**Mini magnetic stirrer for up to 250 mL**

**Who and why**
- Teaching and small routine labs need a one-place magnetic stirrer, without heat, that leaves bench room and costs little enough to give each student one.

**What it must do**
- Stir watery liquids up to 250 mL with the PTFE-coated bar magnets labs already own, 20 to 30 mm long.
- Steplessly adjustable speed, from 350 rpm or lower to 1,600 rpm or higher.
- One control for speed and off, which stays where it is set. If it turns, its ends of travel take a hand's full twist of 0.6 N m.
- Carry 0.5 kg on the platform with nothing rubbing underneath.

**What it must fit**
- Low-form 250 mL beaker, ISO 3819: 70 mm across, 95 mm high.
- The 12 V DC adapter we already supply: straight barrel plug 5.5 x 2.1 mm, 9 mm deep, centre positive, with a grip 11.5 mm across.

**Limits**
- At most 110 mm wide, 130 mm deep and 45 mm high, without the plug.
- Mass 0.25 to 0.4 kg: it should stay put on the bench, yet lift easily with one hand.
- Input at most 3 W.

**Environment**
- Indoor lab bench, with drips and small spills. IP 21.
- Unplugged and wiped with detergent or 70% ethanol. Never immersed or autoclaved.

**Business**
- 20,000 a year.
- Factory cost at most 15 euros, without adapter, beaker and bar.

The designer's answer:

**What the stirring asks of the drive**

A 30 mm bar at 1,800 rpm is the hard case. With a cautious power number of 1, it takes 1,000 kg/m³ x (30 rev/s)³ x (0.03 m)⁵ = 0.66 W. Divided by 188 rad/s, that is 3.5 mN m. I choose a bought brushless outer-rotor motor rated at 4.2 mN m and 1.5 W, with ball bearings and its own speed control. A brushed motor is cheaper, but its speed sags with load and its brushes wear.

Fixed coils could turn the bar with no moving part. They would spend part of the 3 W making a field that permanent magnets give for nothing, and they need wound cores. Turning magnets win.

**Stacking the motor under the beaker**

A belt would let the motor lie beside the magnets and lower the case. It adds a belt, pulleys and a second set of bearings. The direct stack already fits: 2.5 mm of foot below the rim, 8 mm to the top of the motor plate, 18 mm of motor, 5 mm of magnet, 1.5 mm of air and 2 mm of platform make 37 mm, against 45 allowed.

The platform is 80 mm across its flat, which leaves about 5 mm round the 70 mm beaker. A finger scallop behind the knob takes 1 mm of that at the front. The beaker's centre lies 28 mm ahead of the rear feet, so a beaker set down off centre does not tip the stirrer.

**Getting the poles close to the bar**

Two nickel-plated NdFeB magnets, 10 x 5 mm, stand 22 mm apart, one north up and one south up. That suits bars of 20 to 30 mm. It is also as wide as the motor allows: the magnets' outer edges reach 16 mm radius, which is the edge of the steel rotor. The magnets sit straight on that steel, which returns their flux. An ABS carrier with floorless pockets places them, so no plastic floor adds height.

**A platform that stays off the magnets**

The 1.5 mm of air must survive the beaker and a careless hand. A bare 2 mm polypropylene skin of 39 mm radius (modulus 1,400 MPa), merely resting on its edge, sinks about 0.3 mm under 0.5 kg. The hand is worse: even with a fully clamped edge, about 55 N in the middle closes the gap.

So a guard ring 19.5 mm deep and six spokes 6 mm deep stiffen the skin from below. I estimate about 105 N to touch, still to be tested. The ring reaches lower than the rotor's underside, so it also keeps the potentiometer's lead away from everything that turns; tape holds the motor's lead flat beneath it.

**One knob, with stops that spare the potentiometer**

A knob on a level deck would have its shaft hole facing straight up into the drips. On a vertical front it would be hard to read from above, and each touch would push a light stirrer back. I slope the panel at 28 degrees.

The potentiometer turns 300 degrees. A lug in the knob meets a stop on the housing after 270, so a hard twist never reaches the potentiometer's own stops. Lug and stop overlap by 3.2 mm in height. At 0.6 N m and about 10 mm radius they carry 60 N on roughly 5.5 mm², or 11 MPa.

The wiper gives 0 to 5 V over the travel, and the board passes 0.6 of that to a motor that runs 600 rpm per volt. Full travel gives 5 x 0.6 x 600 = 1,800 rpm. The board keeps the motor off for about the first 45 degrees, up to the setting for 300 rpm, so off needs no separate switch.

**Weight that earns its place**

Without ballast the stirrer would weigh about 0.15 kg. The motor needs a stiff mount anyway, so I make that mount a 3 mm steel plate almost as wide as the case. Its 6,260 mm² x 3 mm x 7.85 g/cm³ gives 147 g. Doubling the thickness would take the stirrer past 0.4 kg. Four case screws clamp base, plate and housing together, so the plate needs no fixings of its own.

**Keeping drips out without a gasket**

The platform is closed, and the rear deck falls toward a trough that drains to both sides. The knob covers a collar, and a dam 1.5 mm high inside it leads liquid round the shaft hole.

At the rear, an arched hood with a drip lip surrounds a 12 mm door for the 11.5 mm plug grip. The socket stands 5.5 mm behind the hood's face, in a porch without a floor. Two 4 mm drains in the base, under the potentiometer and by the socket, let out what still gets in there.

**Processes for 20,000 a year**

At this volume, injection moulds pay for the housing, base, knob and carrier. Housing and knob are polypropylene, which stands repeated wiping with ethanol. The base is ABS: it shrinks less, so the tray stays flatter, and self-adhesive feet and label hold on it better.

The cost aim shapes the housing. Its plug door runs down to the rim, so the mould opens without a slide there; only the front of the knob's collar needs one. Side walls have 2 degrees of draft and the platform 3.

The motor plate is pierced and blanked from strip, then tumbled and zinc plated. Its smallest holes are 3.4 mm, more than its thickness. Labels are die-cut polyester film. Motor, magnets, potentiometer, knob clip, feet and screws are bought from catalogues.

**Order of assembly**

1. Screw the tested board to the base; its socket drops into a slot in the porch.
2. Screw the motor to its plate from below, then glue on the carrier and magnets.
3. Lay this drive on the base's two pegs, tape its lead down and plug it in.
4. Fit the wired potentiometer into the housing, tighten its nut and press its lead into the moulded clip.
5. Hold the housing about 45 mm up, plug in that lead, lower the housing and drive the four case screws.
6. Press the clip into the knob and push the knob on. Add labels and feet, and test with water.

**Check against the brief**

- **Size:** met, 95 x 115 x 37 mm against 110 x 130 x 45 mm.
- **Mass:** met, about 0.30 kg, between 0.25 and 0.4 kg.
- **Beaker:** met, at least 4 mm of flat platform beyond it, even at the scallop.
- **Bars and liquid:** torque is enough on paper, 3.5 against 4.2 mN m. Where a bar breaks away is to be tested.
- **Speed:** 300 to 1,800 rpm by calculation, where 350 to 1,600 rpm is asked. The switch-on point depends on the potentiometer's tolerance and is to be tested.
- **Control and off:** met by layout while the potentiometer's lead is whole; off is missed when its ground wire breaks. Grease and wiper friction hold the setting.
- **0.5 kg on the platform:** met, about 0.3 mm of sag in 1.5 mm, or 1 mm if creep triples it, before counting the spokes.
- **0.6 N m at the stops:** contact pressure is modest, 11 MPa against a yield stress of about 30 MPa; the roots of lug and stop, and the shaft that takes the side push, are to be tested.
- **Adapter plug:** fits at nominal sizes, with only 0.25 mm round the grip. At worst it is missed: the board can shift 0.15 mm on its screws and the housing 0.25 mm on the case screws, 0.4 mm in all, before moulding tolerances. The door must be widened, or board and housing located more closely, and the fit then tested.
- **Input:** met, 1.5 W for the motor and about 0.1 W for the board make 1.6 W, against 3 W.
- **IP 21:** to be tested.
- **Wiping:** polypropylene suits it. The ABS base should not stand in ethanol, and is to be tested.
- **Cost:** not costed. Parts, assembly and the moulds' share must be priced against the 15 euros before release. The motor with built-in control, the single slide, the plate that doubles as ballast and the missing gasket serve it.

I accept that the rotor coasts to rest without a brake, since it is closed in. Two weak spots I do not accept. The collar under the knob has no drain, so the knob must be pulled off to wipe there; the collar still needs a drain notch on each side of the stop. And a broken ground wire at the potentiometer would run the motor at full speed even with the knob at off, and the bar could throw liquid at a student. The lead's clip keeps pull off the soldered joints, but before release the board must also stop the motor when this wire opens, tested with the wire cut. With the wire open the wiper gives about 5 V, just as at full speed, so the wiper alone cannot show the break. The 5 V / 10 kΩ = 0.5 mA that returns through a whole wire at every setting could; the circuit that senses it and stops the motor is still to be worked out. The board in the model still lacks this safeguard.

design.py (build123d, millimetres) builds the pieces and their assembly, and ends with product, the parts list, where each made piece names the folder of its shop programs. Its other words: bodies: what moves as one, the first standing still; joins: how the copies of a body hold; joints: a tree, each at 0 in the pose drawn; after: joints that move first; holds_by: the pair that keeps a setting, or hand, or load; stops: copies that meet at the end of a range; order: each copy with the way it comes from, and how far; show: about six seconds of the product at work; along: threaded on before the wire is fixed; carries: the load of its use; yearly: how many are made in a year; spec: the ratings, loads, sizes and flows of such a product; harnesses: wires and cables with their ends, holds and runs, cut to length.

FILE: design.py
"""Mini magnetic stirrer for 250 mL: 300 to 1,800 rpm from a 12 V adapter."""
from math import cos, radians, sin, tan

from build123d import *


# Heights count from the housing's rim, depths from its front edge.
WIDTH, DEPTH, HEIGHT = 95, 115, 34.5
WALL, DRAFT, PLAY, ROOT_R, LEAD_IN = 2, 1, 0.2, 0.4, 0.4
FOOT_D, FOOT_H, FOOT_SEAT = 10, 3, 0.5
RIM_Z = FOOT_H - FOOT_SEAT

# Housing: side view, platform and finger scallop
BODY_DEPTH, BODY_DRAFT, EDGE_R = 110, 2, 0.6
FRONT_H, PANEL_ANGLE, PANEL_FLAT = 5.5, 28, 35
CREST, CREST_R = (46, 26.5), 2.5
TROUGH, TROUGH_R = (57.5, 14.5), 7
DECK_MID, DECK_END = (81, 18.5), (BODY_DEPTH, 19.8)
PLATFORM_Y, PLATFORM_DRAFT, PLATFORM_EDGE_R, BLEND_R = 72.5, 3, 0.7, 0.5
PLATFORM_R = DEPTH - PLATFORM_Y  # at the rim, where it bulges through the rear wall
SCALLOP_Y, SCALLOP_R = 13, 18

# Panel: angles count clockwise from straight up the slope
KNOB_UP, KNOB_R = 19, 14.2
COLLAR_H, COLLAR_BLEND, COLLAR_EDGE_R = 2.5, 1.5, 0.3
COLLAR_IN_R, FLANK_ANGLE = 13.2, PANEL_ANGLE + 2  # flanks under the knob lean past the mould's pull
MARK_ANGLE, MARK_FROM, MARK_TO, MARK_R, MARK_H = 112.5, 17.6, 20.6, 0.7, 0.35
POINTER_ANGLE = -45
TRAVEL, START_ANGLE = 270, -90  # the stops lie evenly beyond the marks; off at the first mark, running from this angle on
DAM_R, DAM_T, DAM_H = 8.5, 0.6, 1.5  # ring that leads liquid in the collar round the bush
STOP_IN_R, STOP_OUT_R, STOP_H, STOP_ARC = 9, 9.8, 6.2, 40
STOP_CORE_W, STOP_CORE_T, STOP_CORE_Y, STOP_CORE_Z = 4, 2, 7.8, 9.5  # pocket that cores out the stop
FIELD_LEFT, FIELD_FROM, FIELD_TO, FIELD_R = -44.7, 18, 34.5, 1.5
FIELD_CLEAR_R = 16.5  # the field ends concentric with the knob
RECESS, FILM = 0.3, 0.2

# Knob: heights from the panel's face
SKIRT_Z, KNOB_EDGE_Z, KNOB_TOP_Z, KNOB_DRAFT, KNOB_EDGE_R = 3, 8, 9.5, 3, 0.4
POINTER_FROM, POINTER_TO, POINTER_R = 3.3, 12, 0.8
KNOB_WALL, HUB_T, HUB_Z = 1.5, 1.1, 3.5
LUG_T, LUG_ARC = 1.2, 360 - TRAVEL - STOP_ARC
WEB_T, WEB_Z, WEB_ANGLE = 1, 4, 20
INDEX = Rot(0, 0, 180)  # at half travel the spindle's flat faces the terminals: the middle of the track
CLIP_T, CLIP_PRESS = 0.3, 0.06  # spring clip in the hub, whose draft tightens it further in

# 9 mm potentiometer without locating tag: bush M7 x 0.75, shaft 6 flatted to 4.5
POT_W, POT_L, POT_H, POT_PITCH, POT_PIN_END, POT_PIN_Z = 9.5, 11, 7, 2.5, 9.5, -5
BUSH_D, BUSH_PITCH, BUSH_L, NUT_AF, NUT_H = 7, 0.75, 5, 10, 2
SPINDLE_D, SPINDLE_FLAT, SPINDLE_L = 6, 4.5, 10
CLIP_L = SPINDLE_L - WALL - HUB_Z
BUSH_WASHER_D, WASHER_T = 12, 0.5
CHEEK_T, CHEEK_Y, CHEEK_Z = 1, 18, 9.5  # two cheeks under the panel keep its body from turning

# Under the platform: a guard ring round the rotor, spokes that stiffen the skin, and on one of them the speed lead's clip
CEILING = HEIGHT - WALL
GUARD_R, GUARD_T, GUARD_Z, GUARD_DRAFT, SPOKES, SPOKE_H = 19.5, 1.3, 13, 0.7, 6, 6
HOLDER = Pos(0, PLATFORM_Y, 16) * Rot(0, 0, -30) * Pos(0, -35)  # the lead passes along x
HOLDER_W, KEYHOLE_D, THROAT_W, THROAT_L = 11, 2, 1.6, 2.5  # grips a sleeve of 2.2

# Base and case screws
BASE_RIM_H, BASE_RIM_T, RIB_T, BASE_GAP = 4, 1.4, 1.4, 0.3
RIB_X, RIB_YS = 29.5, (40, 54, 85)
DRAIN_D, DRAINS = 4, [(0, 12), (0, 104)]  # under the potentiometer and the socket
CASE_X, CASE_YS = 38, (27, 100.5)
CASE_SCREWS = [(x, y) for y in CASE_YS for x in (-CASE_X, CASE_X)]
CASE_SCREW_D, CASE_SCREW_L, BOSS_D, TOWER_D, HEAD_HOLE_D, CLEAR_D = 2.9, 13, 5.8, 9.4, 6.4, 3.4
HEAD_SEAT_Z = 3.4
PILOT, BOSS_DEPTH = 0.8, 10  # pilot holes are this share of a screw's diameter
MOAT_D, MOAT_DEPTH = 8.6, 0.5  # round each boss's root, against sinks in the skin
BOSS_TIES = [(side * (WIDTH / 2 + CASE_X) / 2, y) for y in CASE_YS for side in (-1, 1)]
FEET = [(x, y) for y in (10, CASE_YS[1]) for x in (-CASE_X, CASE_X)]  # the rear pair covers its screws
RATING_W, RATING_L, RATING_Y = 44, 26, 42

# Motor plate, which also weights the stirrer
PLATE_Z, PLATE_T, PLATE_MARGIN, PLATE_R = 5, 3, 6.5, 2
PLATE_TOP = PLATE_Z + PLATE_T
PLATE_W = 2 * (CASE_X + PLATE_MARGIN)
PLATE_FRONT, PLATE_REAR = CASE_YS[0] - PLATE_MARGIN, CASE_YS[1] + PLATE_MARGIN
POT_BAY_W, POT_BAY_Y = 16, 27
BOARD_BAY_W, BOARD_BAY_Y = 2 * (CASE_X - PLATE_MARGIN), 88
PEG_D, PEGS = 3, [(-RIB_X, RIB_YS[1]), (RIB_X, RIB_YS[1])]

# Motor, magnets and their carrier
MOTOR_D, MOTOR_H, FLANGE_H, SPIGOT_D, MOTOR_PCD = 32, 18, 6, 8, 22
MOTOR_HOLES = [(MOTOR_PCD / 2 * sin(radians(a)), -MOTOR_PCD / 2 * cos(radians(a))) for a in (0, 120, 240)]
MOTOR_SCREWS = [(x, PLATFORM_Y + y) for x, y in MOTOR_HOLES]
MOTOR_SCREW_D, MOTOR_SCREW_L, MOTOR_WASHER_D, HEAD_RELIEF = 3, 8, 7, 0.5
SHAFT_D, SHAFT_FLAT, SHAFT_L = 4, 3.5, 4
MAGNET_D, MAGNET_H, POLE_PITCH = 10, 5, 22
CARRIER_D, CARRIER_T, CARRIER_H, GLUE_GAP = 36, 1.5, 3, 0.1
PIP_D, PIP_H, PIP_Y = 2, 0.6, 9  # beside the pocket whose magnet has north up

# Control board, and its socket for a 5.5 x 2.1 barrel plug (IEC 60130-10 type A)
BOARD_W, BOARD_L, BOARD_T, BOARD_Y, BOARD_Z = 61, 18, 1.6, 89, 8.5
CUTBACK_W, CUTBACK_L = 20, 2  # under the socket, so that no drop bridges from the sill
POST_X, POST_Y, BOARD_HOLE_D = 12, 14, 2.5
BOARD_HOLES = [(-POST_X, POST_Y), (POST_X, POST_Y)]
BOARD_SCREWS = [(x, BOARD_Y + y) for x, y in BOARD_HOLES]
BOARD_SCREW_D, BOARD_SCREW_L, POST_D = 2.2, 8, 4.8
BOARD_TOP = BOARD_Z + BOARD_T
SOCKET_W, SOCKET_H, SOCKET_Y, SOCKET_GAP = 9, 11, 109.5, 0.5
SOCKET_Z = BOARD_TOP + 6.5

# The socket stands back in a floorless porch, behind an arched hood with a drip lip
DOOR_R, LIP, HOOD_R = 6, 1.2, 8.5
PORCH_W, PORCH_H, PORCH_T, PORCH_Y = 15, 23, 1.8, 109

UP = (Align.CENTER, Align.CENTER, Align.MIN)
DOWN = (Align.CENTER, Align.CENTER, Align.MAX)
FROM_FRONT = (Align.CENTER, Align.MIN)
PANEL = Plane(Pos(0, 0, FRONT_H) * Rot(PANEL_ANGLE, 0, 0) * Pos(0, KNOB_UP))  # origin on the knob's axis


def slope(height, angle=DRAFT):
    return height * tan(radians(angle))


def flatted(d, flat):
    """Section of a shaft with one flat."""
    with BuildSketch() as section:
        Circle(d / 2)
        with Locations((0, d / 2 - flat)):
            Rectangle(d, d, align=(Align.CENTER, Align.MAX), mode=Mode.SUBTRACT)
    return section.sketch


def spindle_section(more):
    return flatted(SPINDLE_D + more, SPINDLE_FLAT + more)


def bead(start, end, r):
    """A round-ended rib between two points."""
    run = Vector(end) - Vector(start)
    with BuildPart() as rib:
        with Locations(Plane(start, z_dir=run)):
            with Locations((0, 0, -r)):
                Cylinder(r, run.length + 2 * r, align=UP)
        fillet(rib.edges().filter_by(GeomType.CIRCLE), 0.9 * r)
    return rib.part


def cored_hole(d, depth):
    """A drafted hole with a lead-in, from its mouth at the origin down; d holds at half depth."""
    r, lean = d / 2, slope(depth / 2, DRAFT / 2)
    with BuildPart() as hole:
        Cone(r - lean, r + lean, depth, align=DOWN)
        Cone(r - LEAD_IN, r + LEAD_IN, 2 * LEAD_IN, align=DOWN)
    return hole.part


def label_field(inset):
    with BuildSketch() as field:
        with Locations((FIELD_LEFT, FIELD_FROM - KNOB_UP)):
            Rectangle(-FIELD_LEFT, FIELD_TO - FIELD_FROM, align=Align.MIN)
        Circle(FIELD_CLEAR_R, mode=Mode.SUBTRACT)
        fillet(field.vertices().sort_by(Axis.X)[-2:], FIELD_R / 3)
        fillet(field.vertices().sort_by(Axis.X)[:2], FIELD_R)
        if inset:
            offset(amount=-inset)
    return field.sketch


def wedge(inset):
    """Panel, crest, trough and rear deck between four drafted walls."""
    flat_end = (PANEL_FLAT * cos(radians(PANEL_ANGLE)), FRONT_H + PANEL_FLAT * sin(radians(PANEL_ANGLE)))
    with BuildPart() as body:
        with BuildSketch(Plane.YZ) as side:
            with BuildLine():
                panel = Line((0, FRONT_H), flat_end)
                TangentArc(flat_end, CREST, tangent=panel % 1)
                Line(CREST, TROUGH)
                ThreePointArc(TROUGH, DECK_MID, DECK_END)
                Polyline(DECK_END, (BODY_DEPTH, -2 * WALL), (0, -2 * WALL), (0, FRONT_H))
            make_face()
            for corner, r in ((CREST, CREST_R), (TROUGH, TROUGH_R)):
                fillet(side.vertices().sort_by_distance(corner)[0], r)
            if inset:
                offset(amount=-inset)
        extrude(amount=WIDTH, both=True)
        with BuildSketch(), Locations((0, BODY_DEPTH / 2)):
            Rectangle(WIDTH - 2 * inset, BODY_DEPTH - 2 * inset)
        extrude(amount=HEIGHT, taper=BODY_DRAFT, mode=Mode.INTERSECT)
        fillet(body.edges().filter_by_position(Axis.Z, 1, HEIGHT), EDGE_R - inset / 10)
    return body.part


def platform(inset):
    height, r, scallop = HEIGHT - inset, PLATFORM_R - inset, SCALLOP_R + inset
    with BuildPart() as drum:
        with Locations((0, PLATFORM_Y)):
            Cone(r, r - slope(height, PLATFORM_DRAFT), height, rotation=(0, 0, -90), align=UP)
        with Locations((0, SCALLOP_Y)):
            Cone(scallop, scallop + slope(height, PLATFORM_DRAFT), height, align=UP, mode=Mode.SUBTRACT)
        fillet(drum.edges().group_by(Axis.Z)[-1], PLATFORM_EDGE_R)
    return drum.part


def hull(inset):
    """The housing as a solid (inset 0), or the room inside it (inset WALL)."""
    with BuildPart() as solid:
        add(wedge(inset))
        add(platform(inset))
        if not inset:
            fillet(solid.edges(Select.NEW).filter_by_position(Axis.Z, 1, HEIGHT), BLEND_R)
    return solid.part


def collar():
    """Ring under the knob, the dam inside it, and the stop for the knob's lug."""
    with BuildPart() as ring:
        with BuildSketch(Plane.YZ) as section:
            foot = KNOB_R + 2
            Polygon((COLLAR_IN_R - slope(COLLAR_H + 1, FLANK_ANGLE), -1), (foot, -1), (foot, 0), (KNOB_R + slope(COLLAR_H, KNOB_DRAFT), 0),
                    (KNOB_R, COLLAR_H), (COLLAR_IN_R, COLLAR_H), align=None)
            fillet(section.vertices().sort_by_distance((KNOB_R, 0))[0], COLLAR_BLEND)
            fillet(section.vertices().sort_by_distance((KNOB_R, COLLAR_H))[0], COLLAR_EDGE_R)
            with Locations((DAM_R + DAM_T / 2, -1)):
                Trapezoid(DAM_T + 2 * slope(DAM_H + 1, FLANK_ANGLE), DAM_H + 1, 90 - FLANK_ANGLE, align=FROM_FRONT)
        revolve(axis=Axis.Z)
        with BuildSketch(Plane.YZ.rotated((0, 0, 180 - STOP_ARC / 2))):
            Polygon((STOP_IN_R, 0), (STOP_OUT_R + slope(STOP_H, FLANK_ANGLE), 0), (STOP_OUT_R, STOP_H), (STOP_IN_R, STOP_H), align=None)
        revolve(axis=Axis.Z, revolution_arc=STOP_ARC)
    return ring.part


def arch(r, y, depth):
    """A doorway about the socket's axis, from y inward; it runs down to the rim, so that it needs no slide."""
    foot = r + slope(SOCKET_Z)
    with BuildPart() as doorway:
        with BuildSketch(Plane(Pos(0, y) * Rot(90 + DRAFT / 2, 0, 0))):
            with BuildLine():
                Polyline((-r, SOCKET_Z), (-foot, 0), (foot, 0), (r, SOCKET_Z))
                CenterArc((0, SOCKET_Z), r, 0, 180)
            make_face()
        extrude(amount=depth, dir=(0, -1, 0))
    return doorway.part


def plug_door():
    """Opening for the DC plug; it widens behind the drip lip."""
    return arch(DOOR_R, DEPTH + WALL, 2 * WALL) + arch(DOOR_R + LIP, DEPTH - LIP, 2 * WALL)


def rotor_guard():
    middle, end = GUARD_R + GUARD_T / 2, PLATFORM_R - WALL
    with BuildPart() as guard:
        with BuildSketch(Plane.XZ), Locations((middle, CEILING)):
            Trapezoid(GUARD_T, CEILING - GUARD_Z, 90 - GUARD_DRAFT, rotation=180, align=FROM_FRONT)
        revolve(axis=Axis.Z)
        with BuildSketch(Plane.XY.offset(CEILING)), PolarLocations((middle + end) / 2, SPOKES):
            Rectangle(end - middle, GUARD_T)
        extrude(amount=-SPOKE_H, taper=GUARD_DRAFT)
    return guard.part


def lead_holder():
    """Rib with a keyhole: the sleeved lead is pressed in past the throat."""
    root = CEILING - HOLDER.position.Z
    with BuildPart() as holder:
        with BuildSketch(Plane.XY.offset(root)):
            Rectangle(GUARD_T, HOLDER_W)
        extrude(amount=-root - THROAT_L, taper=GUARD_DRAFT)
        with BuildSketch(Plane.YZ):
            Circle(KEYHOLE_D / 2)
            with Locations((0, -THROAT_L)):
                Rectangle(THROAT_W, THROAT_L, align=FROM_FRONT)
                Trapezoid(KEYHOLE_D + 2 * LEAD_IN, THROAT_W, 60, align=FROM_FRONT)
        extrude(amount=WALL, both=True, mode=Mode.SUBTRACT)
    return holder.part


def make_housing():
    pilot = cored_hole(PILOT * CASE_SCREW_D, BOSS_DEPTH)
    with BuildPart() as moats:
        with Locations(CASE_SCREWS):
            Cone(MOAT_D / 2 + slope(HEIGHT, DRAFT / 2), MOAT_D / 2, HEIGHT, align=UP)
        add(wedge(WALL - MOAT_DEPTH), mode=Mode.INTERSECT)
    with BuildPart() as inside:
        with BuildSketch(Plane.XY.offset(PLATE_TOP + 1)), Locations(BOSS_TIES):
            Rectangle(WIDTH / 2 - CASE_X, WALL / 2)
        extrude(amount=HEIGHT / 2, taper=-DRAFT / 2)
        with Locations([(x, y, PLATE_TOP) for x, y in CASE_SCREWS]):
            Cone(BOSS_D / 2, BOSS_D / 2 + slope(HEIGHT / 2, DRAFT / 2), HEIGHT / 2, align=UP)
        with BuildSketch(Plane.XY.offset(CHEEK_Z)), Locations((0, CHEEK_Y)), GridLocations(POT_W + 2 * PLAY + CHEEK_T, 0, 2, 1):
            Rectangle(CHEEK_T, POT_W - 1)
        extrude(amount=POT_H, taper=-DRAFT / 2)
        with BuildSketch(Plane.XY.offset(BOARD_TOP + SOCKET_H + SOCKET_GAP)), Locations((0, PORCH_Y - PORCH_T - 1)):
            Rectangle(PORCH_W, WALL / 2)  # baffle that closes the porch above the socket
        extrude(amount=HEIGHT / 2, taper=-DRAFT / 2)
        add(Pos(0, PLATFORM_Y) * rotor_guard())
        add(HOLDER * lead_holder())
    with BuildPart() as housing:
        add(hull(0))
        add(arch(HOOD_R, DEPTH, WALL + LIP / 2))
        add(hull(WALL) + moats.part - inside.part, mode=Mode.SUBTRACT)
        add(plug_door(), mode=Mode.SUBTRACT)
        with Locations([Pos(x, y, PLATE_TOP) * Rot(180, 0, 0) for x, y in CASE_SCREWS]):
            add(pilot, mode=Mode.SUBTRACT)
        with BuildSketch(PANEL):
            add(label_field(0))
        extrude(amount=RECESS / PANEL.z_dir.Z, dir=(0, 0, -1), mode=Mode.SUBTRACT)
        mark = bead((0, MARK_FROM, MARK_H - MARK_R), (0, MARK_TO, MARK_H - MARK_R), MARK_R)
        ring = collar()
        with Locations(PANEL):
            add(ring)
            with Locations(Rot(0, 0, MARK_ANGLE), Rot(0, 0, -MARK_ANGLE)):
                add(mark)
            Hole((BUSH_D + PLAY) / 2, 2 * WALL)
        with BuildSketch(), Locations((0, STOP_CORE_Y)):
            SlotOverall(STOP_CORE_W, STOP_CORE_T)
        extrude(amount=STOP_CORE_Z, taper=DRAFT, mode=Mode.SUBTRACT)
    return housing.part


def knob_dome(inset):
    r = KNOB_R - inset
    edge, top = (r - slope(KNOB_EDGE_Z - SKIRT_Z, KNOB_DRAFT), KNOB_EDGE_Z - inset), (0, KNOB_TOP_Z - inset)
    with BuildPart() as dome:
        with BuildSketch(Plane.XZ) as section:
            with BuildLine():
                Polyline(top, (0, SKIRT_Z), (r, SKIRT_Z), edge)
                TangentArc(top, edge, tangent=(1, 0))
            make_face()
            fillet(section.vertices().sort_by_distance(edge)[0], KNOB_EDGE_R)
        revolve(axis=Axis.Z)
    return dome.part


def lug_sector(inset):
    apex = inset / sin(radians(LUG_ARC / 2))
    half = slope(KNOB_R, LUG_ARC / 2)
    with BuildSketch() as sector:
        Polygon((0, apex), (half, apex + KNOB_R), (-half, apex + KNOB_R), align=None)
    return sector.sketch


def make_knob():
    """The origin lies on the panel's face; the pointer is along +y."""
    ends = [(0, r, KNOB_TOP_Z - (KNOB_TOP_Z - KNOB_EDGE_Z) * (r / KNOB_R) ** 2) for r in (POINTER_FROM, POINTER_TO)]
    with BuildPart() as knob:
        add(knob_dome(0))
        add(bead(*ends, POINTER_R))
        add(knob_dome(KNOB_WALL), mode=Mode.SUBTRACT)
        with BuildSketch(Plane.XY.offset(HUB_Z)):
            add(INDEX * spindle_section(2 * (CLIP_T + HUB_T)))
        extrude(amount=KNOB_TOP_Z - HUB_Z - 1, taper=-DRAFT / 2)
        with BuildSketch(Plane.XY.offset(SKIRT_Z)):  # stop lug, boxed to the skirt
            Circle(KNOB_R - 1)
            Circle(STOP_IN_R, mode=Mode.SUBTRACT)
            add(lug_sector(0), mode=Mode.INTERSECT)
            with BuildSketch(mode=Mode.SUBTRACT):
                add(lug_sector(LUG_T))
                Circle(STOP_IN_R + LUG_T, mode=Mode.SUBTRACT)
        extrude(amount=KNOB_EDGE_Z - KNOB_EDGE_R - SKIRT_Z, taper=-DRAFT / 2)
        with BuildSketch(Plane.XY.offset(WEB_Z)):  # two webs tie its flanks to the hub
            with Locations([Rot(0, 0, side * WEB_ANGLE) * Pos(0, SPINDLE_D / 3) for side in (-1, 1)]):
                Rectangle(WEB_T, STOP_IN_R + LUG_T / 2 - SPINDLE_D / 3, align=FROM_FRONT)
        extrude(amount=KNOB_EDGE_Z - WEB_Z, taper=-DRAFT / 2)
        with BuildSketch(Plane.XY.offset(HUB_Z)):  # takes the clip for a 6 x 4.5 flatted spindle
            add(INDEX * spindle_section(2 * CLIP_T - CLIP_PRESS))
        extrude(amount=CLIP_L, taper=DRAFT / 2, mode=Mode.SUBTRACT)
        chamfer(knob.edges(Select.LAST).group_by(Axis.Z)[0], LEAD_IN)
    return knob.part


def base_plan(inset):
    with BuildSketch() as plan:
        with Locations((0, BODY_DEPTH / 2)):
            RectangleRounded(WIDTH - 2 * inset, BODY_DEPTH - 2 * inset, 1)
        with Locations((0, PLATFORM_Y)):
            Circle(PLATFORM_R - inset)
    return plan.sketch


def make_base():
    edge = WALL + BASE_GAP
    floor = Plane.XY.offset(WALL)
    pilot = cored_hole(PILOT * BOARD_SCREW_D, BOARD_SCREW_L - 1)
    with BuildPart() as porch:  # its cheeks follow the platform's wall
        with BuildSketch(), Locations((0, PORCH_Y - PORCH_T)):
            Rectangle(PORCH_W + 2 * PORCH_T, PORCH_W, align=FROM_FRONT)
        extrude(amount=PORCH_H, taper=DRAFT / 2)
        with Locations((0, PLATFORM_Y)):
            Cone(PLATFORM_R - edge, PLATFORM_R - edge - slope(HEIGHT, PLATFORM_DRAFT), HEIGHT, align=UP, mode=Mode.INTERSECT)
    with BuildPart() as base:
        with BuildSketch():
            add(base_plan(edge))
        extrude(amount=BASE_RIM_H, taper=PLATFORM_DRAFT)
        with BuildSketch(Plane.XY.offset(BASE_RIM_H).rotated((0, 180, 0))):
            add(base_plan(edge + BASE_RIM_T))
        extrude(amount=BASE_RIM_H - WALL, taper=DRAFT, mode=Mode.SUBTRACT)
        with BuildSketch(floor), Locations([(0, y) for y in RIB_YS]):
            Rectangle(WIDTH - 2 * edge - BASE_RIM_T, RIB_T)
        extrude(amount=PLATE_Z - WALL, taper=DRAFT)
        with BuildSketch(floor), Locations((-RIB_X, BODY_DEPTH / 2), (RIB_X, BODY_DEPTH / 2)):
            Rectangle(RIB_T, BODY_DEPTH - 2 * edge - BASE_RIM_T)
        extrude(amount=BASE_RIM_H - WALL, taper=DRAFT)
        with BuildSketch(floor), Locations(CASE_SCREWS):
            Circle(TOWER_D / 2)
        extrude(amount=PLATE_Z - WALL, taper=DRAFT)
        with Locations(PEGS):
            Cone(PEG_D / 2 + slope(PLATE_TOP, DRAFT / 2), PEG_D / 2, PLATE_TOP, align=UP)
        chamfer(base.edges().group_by(Axis.Z)[-1], LEAD_IN)
        add(porch.part)
        with BuildSketch(floor), Locations(BOARD_SCREWS):
            Circle(POST_D / 2)
        extrude(amount=BOARD_Z - WALL, taper=DRAFT)
        with BuildSketch(floor):  # the board's rests, which brace its posts against the plug's push and leverage
            with Locations([(x, BOARD_Y + BOARD_L / 2) for x in (-RIB_X, -POST_X, POST_X, RIB_X)]):
                Rectangle(RIB_T, BOARD_L - 2 * WALL)
        extrude(amount=BOARD_Z - WALL, taper=DRAFT)
        fillet(base.edges().filter_by(Plane.XY).filter_by_position(Axis.Z, WALL - 0.01, WALL + 0.01), ROOT_R)
        with BuildSketch(), Locations((0, PORCH_Y)):
            Rectangle(PORCH_W, PORCH_W, align=FROM_FRONT)
        extrude(amount=PORCH_H, taper=-DRAFT / 2, mode=Mode.SUBTRACT)
        with BuildSketch(Plane.XY.offset(BOARD_TOP - SOCKET_GAP)), Locations((0, PORCH_Y)):  # the socket drops into this slot
            Rectangle(SOCKET_W + 2 * SOCKET_GAP, 3 * PORCH_T)
        extrude(amount=PORCH_H, taper=-DRAFT / 2, mode=Mode.SUBTRACT)
        with Locations(DRAINS):
            Cone(DRAIN_D / 2, DRAIN_D / 2 + slope(WALL), WALL, align=UP, mode=Mode.SUBTRACT)
        with Locations([(x, y, BOARD_Z) for x, y in BOARD_SCREWS]):
            add(pilot, mode=Mode.SUBTRACT)
        with BuildSketch(), Locations(CASE_SCREWS):
            Circle(HEAD_HOLE_D / 2)
        extrude(amount=HEAD_SEAT_Z, taper=DRAFT, mode=Mode.SUBTRACT)
        with Locations(CASE_SCREWS):
            Hole(CLEAR_D / 2)
        with BuildSketch(floor), Locations(MOTOR_SCREWS):  # room under the motor screws' heads
            Circle(MOTOR_WASHER_D / 2)
        extrude(amount=-HEAD_RELIEF, mode=Mode.SUBTRACT)
        with BuildSketch(), Locations(FEET):
            Circle(FOOT_D / 2 + PLAY)
        extrude(amount=FOOT_SEAT, mode=Mode.SUBTRACT)
        with BuildSketch(), Locations((0, RATING_Y)):
            RectangleRounded(RATING_W + 1, RATING_L + 1, FIELD_R)
        extrude(amount=RECESS, mode=Mode.SUBTRACT)
    return base.part


def plate_corners():
    right = [(POT_BAY_W / 2, POT_BAY_Y), (POT_BAY_W / 2, PLATE_FRONT), (PLATE_W / 2, PLATE_FRONT),
             (PLATE_W / 2, PLATE_REAR), (BOARD_BAY_W / 2, PLATE_REAR), (BOARD_BAY_W / 2, BOARD_BAY_Y)]
    return right + [(-x, y) for x, y in reversed(right)]


def make_motor_plate():
    with BuildPart() as plate:
        with BuildSketch() as blank:
            Polygon(*plate_corners(), align=None)
            fillet(blank.vertices(), PLATE_R)
        extrude(amount=PLATE_T)
        with Locations(CASE_SCREWS + MOTOR_SCREWS + PEGS):
            Hole(CLEAR_D / 2)
        with Locations((0, PLATFORM_Y)):
            Hole((SPIGOT_D + PLAY) / 2)
    return plate.part


def make_magnet_carrier():
    poles = GridLocations(POLE_PITCH, 0, 2, 1).locations
    pocket = cored_hole(MAGNET_D + 2 * GLUE_GAP, CARRIER_H)  # floorless: the steel rotor returns the magnets' flux
    with BuildPart() as carrier:
        with BuildSketch():
            Circle(CARRIER_D / 2)
        extrude(amount=CARRIER_T, taper=DRAFT)
        with BuildSketch():
            Circle(SHAFT_D / 2 + CARRIER_T)
            with Locations(poles):
                Circle(MAGNET_D / 2 + RIB_T)
        extrude(amount=CARRIER_H, taper=DRAFT)
        with BuildSketch(Plane.XY.offset(CARRIER_T)), Locations((POLE_PITCH / 2, PIP_Y)):
            Circle(PIP_D / 2)
        extrude(amount=PIP_H, taper=DRAFT)
        disc = carrier.faces().filter_by(Plane.XY).sort_by(Axis.Z)[1]
        fillet([edge for root in disc.inner_wires() for edge in root.edges()], ROOT_R)
        with BuildSketch():
            add(flatted(SHAFT_D + 2 * GLUE_GAP, SHAFT_FLAT + 2 * GLUE_GAP))
        extrude(amount=CARRIER_H, taper=DRAFT / 2, mode=Mode.SUBTRACT)
        with Locations((0, 0, CARRIER_H)), Locations(poles):
            add(pocket, mode=Mode.SUBTRACT)
    return carrier.part


def make_control_board():
    with BuildPart() as board:
        with BuildSketch() as outline:
            Rectangle(BOARD_W, BOARD_L, align=FROM_FRONT)
            with Locations((0, BOARD_L)):
                Rectangle(CUTBACK_W, 2 * CUTBACK_L, mode=Mode.SUBTRACT)
            fillet(outline.vertices(), 0.8)
        extrude(amount=BOARD_T)
        with Locations(BOARD_HOLES):
            Hole(BOARD_HOLE_D / 2)
    return board.part


def make_front_label():
    with BuildPart() as label:
        with BuildSketch():
            add(label_field(RECESS))
        extrude(amount=FILM)
    return label.part


def make_rating_label():
    with BuildPart() as label:
        with BuildSketch():
            RectangleRounded(RATING_W, RATING_L, FIELD_R)
        extrude(amount=FILM)
    return label.part


def make_motor_stator():
    with BuildPart() as stator:
        Cylinder(MOTOR_D / 2, FLANGE_H, align=UP)
        Cylinder(SPIGOT_D / 2, 2, align=DOWN)
        Cylinder(MOTOR_D / 2 - 3, MOTOR_H - 2, align=UP)
        with Locations((0, 0, MOTOR_H)):
            Hole(SHAFT_D / 2 + 0.02, MOTOR_H - 1)
        with Locations(MOTOR_HOLES):
            Cylinder(MOTOR_SCREW_D / 2, FLANGE_H - 1, align=UP, mode=Mode.SUBTRACT)
    return stator.part


def make_motor_rotor():
    with BuildPart() as rotor:
        with Locations((0, 0, MOTOR_H)):
            Cylinder(MOTOR_D / 2, MOTOR_H - FLANGE_H - 1, align=DOWN)
        Cylinder(MOTOR_D / 2 - 2.5, MOTOR_H - 1, align=UP, mode=Mode.SUBTRACT)
        with Locations((0, 0, 1)):
            Cylinder(SHAFT_D / 2, MOTOR_H - 1, align=UP)
        with BuildSketch(Plane.XY.offset(MOTOR_H)):
            add(flatted(SHAFT_D, SHAFT_FLAT))
        extrude(amount=SHAFT_L)
    return rotor.part


def make_potentiometer():
    with BuildPart() as pot:
        with BuildSketch(), Locations((0, -POT_W / 2)):
            Rectangle(POT_W, POT_L, align=FROM_FRONT)
        extrude(amount=-POT_H)
        Cylinder(BUSH_D / 2, BUSH_L, align=UP)
        with Locations((0, 0, POT_PIN_Z)), GridLocations(POT_PITCH, 0, 3, 1):
            Box(1, POT_PIN_END, 0.4, align=(Align.CENTER, Align.MIN, Align.CENTER))
        Cylinder(SPINDLE_D / 2 + 0.02, BUSH_L, align=UP, mode=Mode.SUBTRACT)
    return pot.part


def make_potentiometer_spindle():
    with BuildPart() as spindle:
        Cylinder(SPINDLE_D / 2, BUSH_L, align=UP)
        with BuildSketch():
            add(spindle_section(0))
        extrude(amount=SPINDLE_L)
    return spindle.part


def make_knob_clip():
    with BuildPart() as clip:
        with BuildSketch():
            add(spindle_section(2 * CLIP_T))
            add(spindle_section(0), mode=Mode.SUBTRACT)
        extrude(amount=CLIP_L)
    return clip.part


def make_washer(thread_d, d):
    with BuildPart() as washer:
        Cylinder(d / 2, WASHER_T, align=UP)
        Hole((thread_d + PLAY) / 2)
    return washer.part


def make_bush_nut():
    with BuildPart() as nut:
        with BuildSketch():
            RegularPolygon(NUT_AF / 2, 6, major_radius=False, rotation=30)
            Circle(BUSH_D / 2, mode=Mode.SUBTRACT)
        extrude(amount=NUT_H)
    return nut.part


def make_magnet():
    with BuildPart() as magnet:
        Cylinder(MAGNET_D / 2, MAGNET_H, align=UP)
        chamfer(magnet.edges().filter_by(GeomType.CIRCLE), 0.2)
    return magnet.part


def make_foot():
    with BuildPart() as foot:
        Cone(0.42 * FOOT_D, FOOT_D / 2, FOOT_H, align=DOWN)
    return foot.part


def make_screw(d, length, head_d, head_h, pointed=True):
    """Pan-head screw with a cross recess."""
    tip_r, tip_l = (0.1 * d, 0.8 * d) if pointed else (0.38 * d, 0.12 * d)
    with BuildPart() as screw:
        with BuildSketch(Plane.XZ) as section:
            Polygon((0, -length), (tip_r, -length), (d / 2, tip_l - length), (d / 2, 0),
                    (head_d / 2, 0), (head_d / 2, head_h), (0, head_h), align=None)
            fillet(section.vertices().sort_by_distance((head_d / 2, head_h))[0], head_h / 2)
        revolve(axis=Axis.Z)
        with BuildSketch(Plane.XY.offset(head_h)), PolarLocations(0, 2, angular_range=180):
            Rectangle(d, d / 4)
        extrude(amount=-head_h / 2, mode=Mode.SUBTRACT)
    return screw.part


CASE = Pos(0, 0, RIM_Z)
DIAL = CASE * PANEL.location
POT = DIAL * Pos(0, 0, -WALL)
POINTER = Rot(0, 0, -POINTER_ANGLE)
MOTOR = CASE * Pos(0, PLATFORM_Y, PLATE_TOP)

if __name__ == "__main__":
    magnet, foot, motor_washer = make_magnet(), make_foot(), make_washer(MOTOR_SCREW_D, MOTOR_WASHER_D)
    case_screw = make_screw(CASE_SCREW_D, CASE_SCREW_L, 5.5, 2.4)
    board_screw = make_screw(BOARD_SCREW_D, BOARD_SCREW_L, 4.2, 1.8)
    motor_screw = make_screw(MOTOR_SCREW_D, MOTOR_SCREW_L, 5.6, 2.4, pointed=False)
    assembly = Compound(children=[
        CASE * make_base(),  # Base-1
        CASE * make_housing(),  # Housing-1
        DIAL * POINTER * make_knob(),  # Knob-1
        DIAL * Pos(0, 0, -RECESS) * make_front_label(),  # Front label-1
        CASE * Pos(0, RATING_Y, RECESS - FILM) * make_rating_label(),  # Rating label-1
        CASE * Pos(0, 0, PLATE_Z) * make_motor_plate(),  # Motor plate-1
        MOTOR * make_motor_stator(),  # Motor stator-1
        MOTOR * make_motor_rotor(),  # Motor rotor-1
        MOTOR * Pos(0, 0, MOTOR_H) * make_magnet_carrier(),  # Magnet carrier-1
        *[MOTOR * Pos(side * POLE_PITCH / 2, 0, MOTOR_H) * magnet for side in (-1, 1)],  # Magnet
        CASE * Pos(0, BOARD_Y, BOARD_Z) * make_control_board(),  # Control board-1
        POT * make_potentiometer(),  # Potentiometer-1
        POT * POINTER * INDEX * make_potentiometer_spindle(),  # Potentiometer spindle-1
        DIAL * POINTER * INDEX * Pos(0, 0, HUB_Z) * make_knob_clip(),  # Knob clip-1
        DIAL * make_washer(BUSH_D, BUSH_WASHER_D),  # Bush washer-1
        DIAL * Pos(0, 0, WASHER_T) * make_bush_nut(),  # Bush nut-1
        *[CASE * Pos(x, y, HEAD_SEAT_Z) * Rot(180, 0, 0) * case_screw for x, y in CASE_SCREWS],  # Case screw
        *[CASE * Pos(x, y, PLATE_Z - WASHER_T) * motor_washer for x, y in MOTOR_SCREWS],  # Motor washer
        *[CASE * Pos(x, y, PLATE_Z - WASHER_T) * Rot(180, 0, 0) * motor_screw for x, y in MOTOR_SCREWS],  # Motor screw
        *[CASE * Pos(x, y, BOARD_TOP) * board_screw for x, y in BOARD_SCREWS],  # Board screw
        *[Pos(x, y, FOOT_H) * foot for x, y in FEET],  # Foot
    ])


def point(place, x=0, y=0, z=0):
    return list((place * Pos(x, y, z)).position)


def copies(name, count):
    return [f"{name}-{k + 1}" for k in range(count)]


BLUE = "#4f78bb plastic"
MOTOR_UNIT = "brushless outer-rotor motor 32 x 18, 12 V 1.5 W, 4.2 mNm, ball bearings, built-in speed control 600 rpm/V"
POT_UNIT = "rotary potentiometer 9 mm, 10k linear, 300 degrees (track 270), 10 N mm"
OUT, INWARD, UP_PANEL = list(PANEL.z_dir), list(-PANEL.z_dir), list(PANEL.y_dir)
ABOVE, BELOW = [0, 0, 1], [0, 0, -1]
OFF, FULL = -TRAVEL / 2 - POINTER_ANGLE, TRAVEL / 2 - POINTER_ANGLE
KNOB_GRIP = point(DIAL, 0, 0, (SKIRT_Z + KNOB_EDGE_Z) / 2)
SOCKET_MOUTH = point(CASE, 0, SOCKET_Y, SOCKET_Z)
PLATFORM_MIDDLE = point(CASE, 0, PLATFORM_Y, HEIGHT)

product = {
    "name": "Mini magnetic stirrer, 250 mL",
    "yearly": 20000,
    "pieces": {
        "Housing": {"folder": "housing", "material": "PP", "finish": BLUE},
        "Base": {"folder": "base", "material": "ABS", "finish": BLUE},
        "Knob": {"folder": "knob", "material": "PP", "finish": BLUE},
        "Front label": {"folder": "front_label", "material": "PET", "finish": BLUE},
        "Rating label": {"folder": "rating_label", "material": "PET", "finish": "light grey plastic"},
        "Motor plate": {"folder": "motor_plate", "material": "steel DC01", "finish": "zinc steel"},
        "Magnet carrier": {"folder": "magnet_carrier", "material": "ABS", "finish": "black plastic"},
        "Control board": {"folder": "control_board", "material": "FR4", "finish": "green plastic"},
        "Motor stator": {"bought": MOTOR_UNIT, "material": "aluminium", "finish": "aluminium", "grams": 32,
                         "threads": [{"male": False, "d": MOTOR_SCREW_D, "pitch": 0.5, "from": [x, y, 0], "to": [x, y, FLANGE_H - 1]} for x, y in MOTOR_HOLES]},
        "Motor rotor": {"bought": MOTOR_UNIT, "material": "steel", "finish": "zinc steel", "grams": 26},
        "Magnet": {"bought": f"MAGNET {MAGNET_D}x{MAGNET_H}"},  # nickel-plated NdFeB N42; one north up, one south up
        "Potentiometer": {"bought": POT_UNIT, "material": "zinc", "finish": "zinc steel", "grams": 4,
                          "threads": [{"male": True, "d": BUSH_D, "pitch": BUSH_PITCH, "from": [0, 0, 0], "to": [0, 0, BUSH_L]}]},
        "Potentiometer spindle": {"bought": POT_UNIT, "material": "aluminium", "finish": "aluminium", "grams": 1},
        "Bush nut": {"bought": "potentiometer nut M7x0.75", "material": "steel", "finish": "zinc steel", "grams": 0.8,
                     "threads": [{"male": False, "d": BUSH_D, "pitch": BUSH_PITCH, "from": [0, 0, 0], "to": [0, 0, NUT_H]}]},
        "Bush washer": {"bought": "potentiometer wave washer 7.2 x 12 x 0.5", "material": "spring steel", "finish": "zinc steel", "grams": 0.3},
        "Knob clip": {"bought": "barbed knob spring clip for 6 x 4.5 flatted spindle", "material": "spring steel", "finish": "blackened steel", "grams": 0.2},
        "Motor washer": {"bought": f"DIN137 M{MOTOR_SCREW_D}"},
        "Case screw": {"bought": f"TAPPING {CASE_SCREW_D}x{CASE_SCREW_L}"},
        "Motor screw": {"bought": f"ISO7045 M{MOTOR_SCREW_D}x{MOTOR_SCREW_L}"},
        "Board screw": {"bought": f"TAPPING {BOARD_SCREW_D}x{BOARD_SCREW_L}"},
        "Foot": {"bought": f"FOOT {FOOT_D}x{FOOT_H}"},
    },
    "bodies": {
        "case": ["Base-1", "Housing-1"],
        "knob": ["Knob-1", "Knob clip-1", "Potentiometer spindle-1"],
        "rotor": ["Motor rotor-1", "Magnet carrier-1", *copies("Magnet", 2)],
    },
    "joins": [
        ["Knob clip-1", "Knob-1", "press"],  # held by its barbs
        ["Knob clip-1", "Potentiometer spindle-1", "clamp"],
        ["Magnet carrier-1", "Motor rotor-1", "glue"],  # epoxy on the rotor's face; the shaft's flat drives it
        *[[copy, on, "glue"] for copy in copies("Magnet", 2) for on in ("Magnet carrier-1", "Motor rotor-1")],
        ["Front label-1", "Housing-1", "glue"],  # pressure-sensitive adhesive in a grade for PP
        *[[copy, "Base-1", "glue"] for copy in ["Rating label-1", *copies("Foot", 4)]],  # self-adhesive
    ],
    "joints": [
        {"name": "speed", "type": "hinge", "on": "case", "moves": "knob", "at": point(DIAL), "axis": INWARD,
         "range": [OFF, FULL], "holds_by": ["Potentiometer spindle-1", "Potentiometer-1"]},  # by its own grease and wiper
        {"name": "stir", "type": "hinge", "on": "case", "moves": "rotor", "at": point(MOTOR), "axis": BELOW},  # the knob sets its speed through the board
    ],
    "stops": [{"joint": "speed", "at": end, "between": ["Knob-1", "Housing-1"]} for end in (OFF, FULL)],
    "order": [
        {"put": ["Base-1"]},
        {"put": ["Control board-1"], "from": ABOVE, "travel": 20},
        {"put": copies("Board screw", 2), "from": ABOVE, "travel": 20},
        {"group": "drive", "steps": [
            {"put": ["Motor plate-1"]},
            {"put": ["Motor stator-1", "Motor rotor-1"], "from": ABOVE, "travel": 15},
            {"put": copies("Motor washer", 3), "from": BELOW, "travel": 15},
            {"put": copies("Motor screw", 3), "from": BELOW, "travel": 15},
            {"put": ["Magnet carrier-1"], "from": ABOVE, "travel": 15},
            {"put": copies("Magnet", 2), "from": ABOVE, "travel": 15},
        ]},
        {"put": ["@drive"], "from": ABOVE, "travel": 25},
        {"group": "wired potentiometer", "steps": [{"put": ["Potentiometer-1", "Potentiometer spindle-1"]}]},
        {"group": "top", "steps": [
            {"put": ["Housing-1"]},
            {"put": ["@wired potentiometer"], "from": INWARD, "travel": 35},
            {"put": ["Bush washer-1"], "from": OUT, "travel": 20},
            {"put": ["Bush nut-1"], "from": OUT, "travel": 20},
        ]},
        {"put": ["@top"], "from": ABOVE, "travel": 45},
        {"put": copies("Case screw", 4), "from": BELOW, "travel": 25},
        {"group": "knob with clip", "steps": [{"put": ["Knob-1"]}, {"put": ["Knob clip-1"], "from": INWARD, "travel": 10}]},
        {"put": ["@knob with clip"], "from": OUT, "travel": 20},
        {"put": ["Front label-1"], "from": OUT, "travel": 20},
        {"put": ["Rating label-1", *copies("Foot", 4)], "from": BELOW, "travel": 10},
    ],
    "show": [
        {"move": {"speed": OFF, "stir": 360}, "seconds": 1},
        {"move": {"speed": START_ANGLE - POINTER_ANGLE}, "seconds": 0.5},
        {"move": {"speed": FULL, "stir": 1080}, "seconds": 2},
        {"move": {"stir": 2520}, "seconds": 1.5, "steady": True},
        {"move": {"speed": 0, "stir": 3240}, "seconds": 1},
    ],
    "harnesses": [
        {"name": "Motor lead", "after": "@drive",
         "ends": {"board": {"board": "Control board-1", "ref": "J2"},
                  "motor": {"on": "Motor stator-1", "by": "lead", "at": point(MOTOR, MOTOR_D / 2, 0, FLANGE_H / 2),
                            "out": [1, 0, 0], "row": [0, 1, 0], "pitch": 1.2}},
         "holds": {"tape": {"by": "tape", "on": "Motor plate-1", "at": point(MOTOR, 28, 3, 1.2), "along": [1, 1, 0]}},  # keeps it flat under the guard
         "runs": [["motor", 14, "tape", 34, "board"]],
         "wires": [["MOTOR", "board.1", "motor.1", "AWG26 red", 0.15], ["GND", "board.2", "motor.2", "AWG26 black", 0.15],
                   ["SPEED", "board.3", "motor.3", "AWG26 blue", 0.001]]},
        # Soldered to the loose potentiometer on the bench, clipped into the housing, and plugged in as the case is closed
        {"name": "Speed lead", "after": "Potentiometer-1",
         "ends": {"board": {"board": "Control board-1", "ref": "J3"},
                  "pot": {"on": "Potentiometer-1", "by": "solder", "at": point(POT, 0, POT_PIN_END, POT_PIN_Z),
                          "out": UP_PANEL, "row": [-1, 0, 0], "pitch": POT_PITCH}},
         "holds": {"clip": {"by": "Housing-1", "at": point(CASE * HOLDER), "along": list(Plane(HOLDER).x_dir), "after": "Bush nut-1"}},
         "runs": [{"via": ["pot", 25, "clip", 75, point(MOTOR, -34, 0, 14), "board"], "cover": "sleeve"}],
         # Terminal 3 is the track's clockwise end, so that speed rises clockwise.
         "wires": [["+5V", "board.1", "pot.3", "AWG28 red", 0.001], ["WIPER", "board.2", "pot.2", "AWG28 yellow", 0.001],
                   ["GND", "board.3", "pot.1", "AWG28 black", 0.001]]},
    ],
    "carries": [{"on": ["Housing-1"], "newtons": 5}],
    "spec": {
        "size": [WIDTH, DEPTH, RIM_Z + HEIGHT], "grams": 300, "volts": 12, "watts": 1.6, "ip": 21, "rpm": 1800,
        "range_c": [5, 40], "meets": ["water", "ethanol"],
        "wetted": [], "mates": [],  # only the user's vessel and bar touch the sample; the platform follows no standard
        "loads": [{"on": "Housing-1", "newtons": 5, "way": BELOW, "at": PLATFORM_MIDDLE},
                  {"joint": "speed", "newton_metres": 0.6}],  # a hand's full twist against the stop
        "acts": [
            {"act": "lift", "mate": "bench", "grip": "Housing-1", "at": point(CASE, WIDTH / 2, PLATFORM_Y, PLATE_TOP), "by": ["weight"],
             "curve": [[0, 0], [1, 2.9], [50, 2.9]], "source": "worked"},
            {"act": "DC plug in", "mate": "barrel plug 5.5 x 2.1", "at": SOCKET_MOUTH, "hold": "Housing-1", "by": ["contact spring of the socket"],
             "curve": [[0, 0], [3, 10], [5, 6], [8.5, 6], [9, 15]], "source": "usual for barrel plugs: 5 to 20 N"},
            {"act": "set beaker on platform", "mate": "beaker 250 ml", "at": PLATFORM_MIDDLE, "hold": "Housing-1", "by": ["weight", "pull on the stir bar"],
             "curve": [[0, -3.5], [20, -3.6], [30, -4.6]], "source": "worked"},
            {"act": "speed knob up", "joint": "speed", "from": OFF, "to": FULL, "grip": "Knob-1", "at": KNOB_GRIP, "hold": "Housing-1",
             "by": [["Potentiometer spindle-1", "Potentiometer-1"], "grease"],
             "curve": [[OFF, 13], [OFF + 3, 10], [FULL - 1, 10], [FULL, 20]], "source": "usual for potentiometers: 5 to 20 N mm"},
            {"act": "speed knob back to off", "joint": "speed", "from": FULL, "to": OFF, "grip": "Knob-1", "at": KNOB_GRIP, "hold": "Housing-1",
             "by": [["Potentiometer spindle-1", "Potentiometer-1"], "grease"],
             "curve": [[FULL, 13], [FULL - 3, 10], [OFF + 1, 10], [OFF, 20]], "source": "usual for potentiometers: 5 to 20 N mm"},
            {"act": "take beaker off platform", "mate": "beaker 250 ml", "at": PLATFORM_MIDDLE, "hold": "Housing-1", "by": ["weight", "pull on the stir bar"],
             "curve": [[0, 4.6], [10, 3.6], [30, 3.5]], "source": "worked"},
            {"act": "DC plug out", "mate": "barrel plug 5.5 x 2.1", "at": SOCKET_MOUTH, "hold": "Housing-1", "by": ["contact spring of the socket"],
             "curve": [[0, 8], [1, 6], [6, 6], [9, 0]], "source": "usual for barrel plugs: 5 to 20 N"},
        ],
    },
}
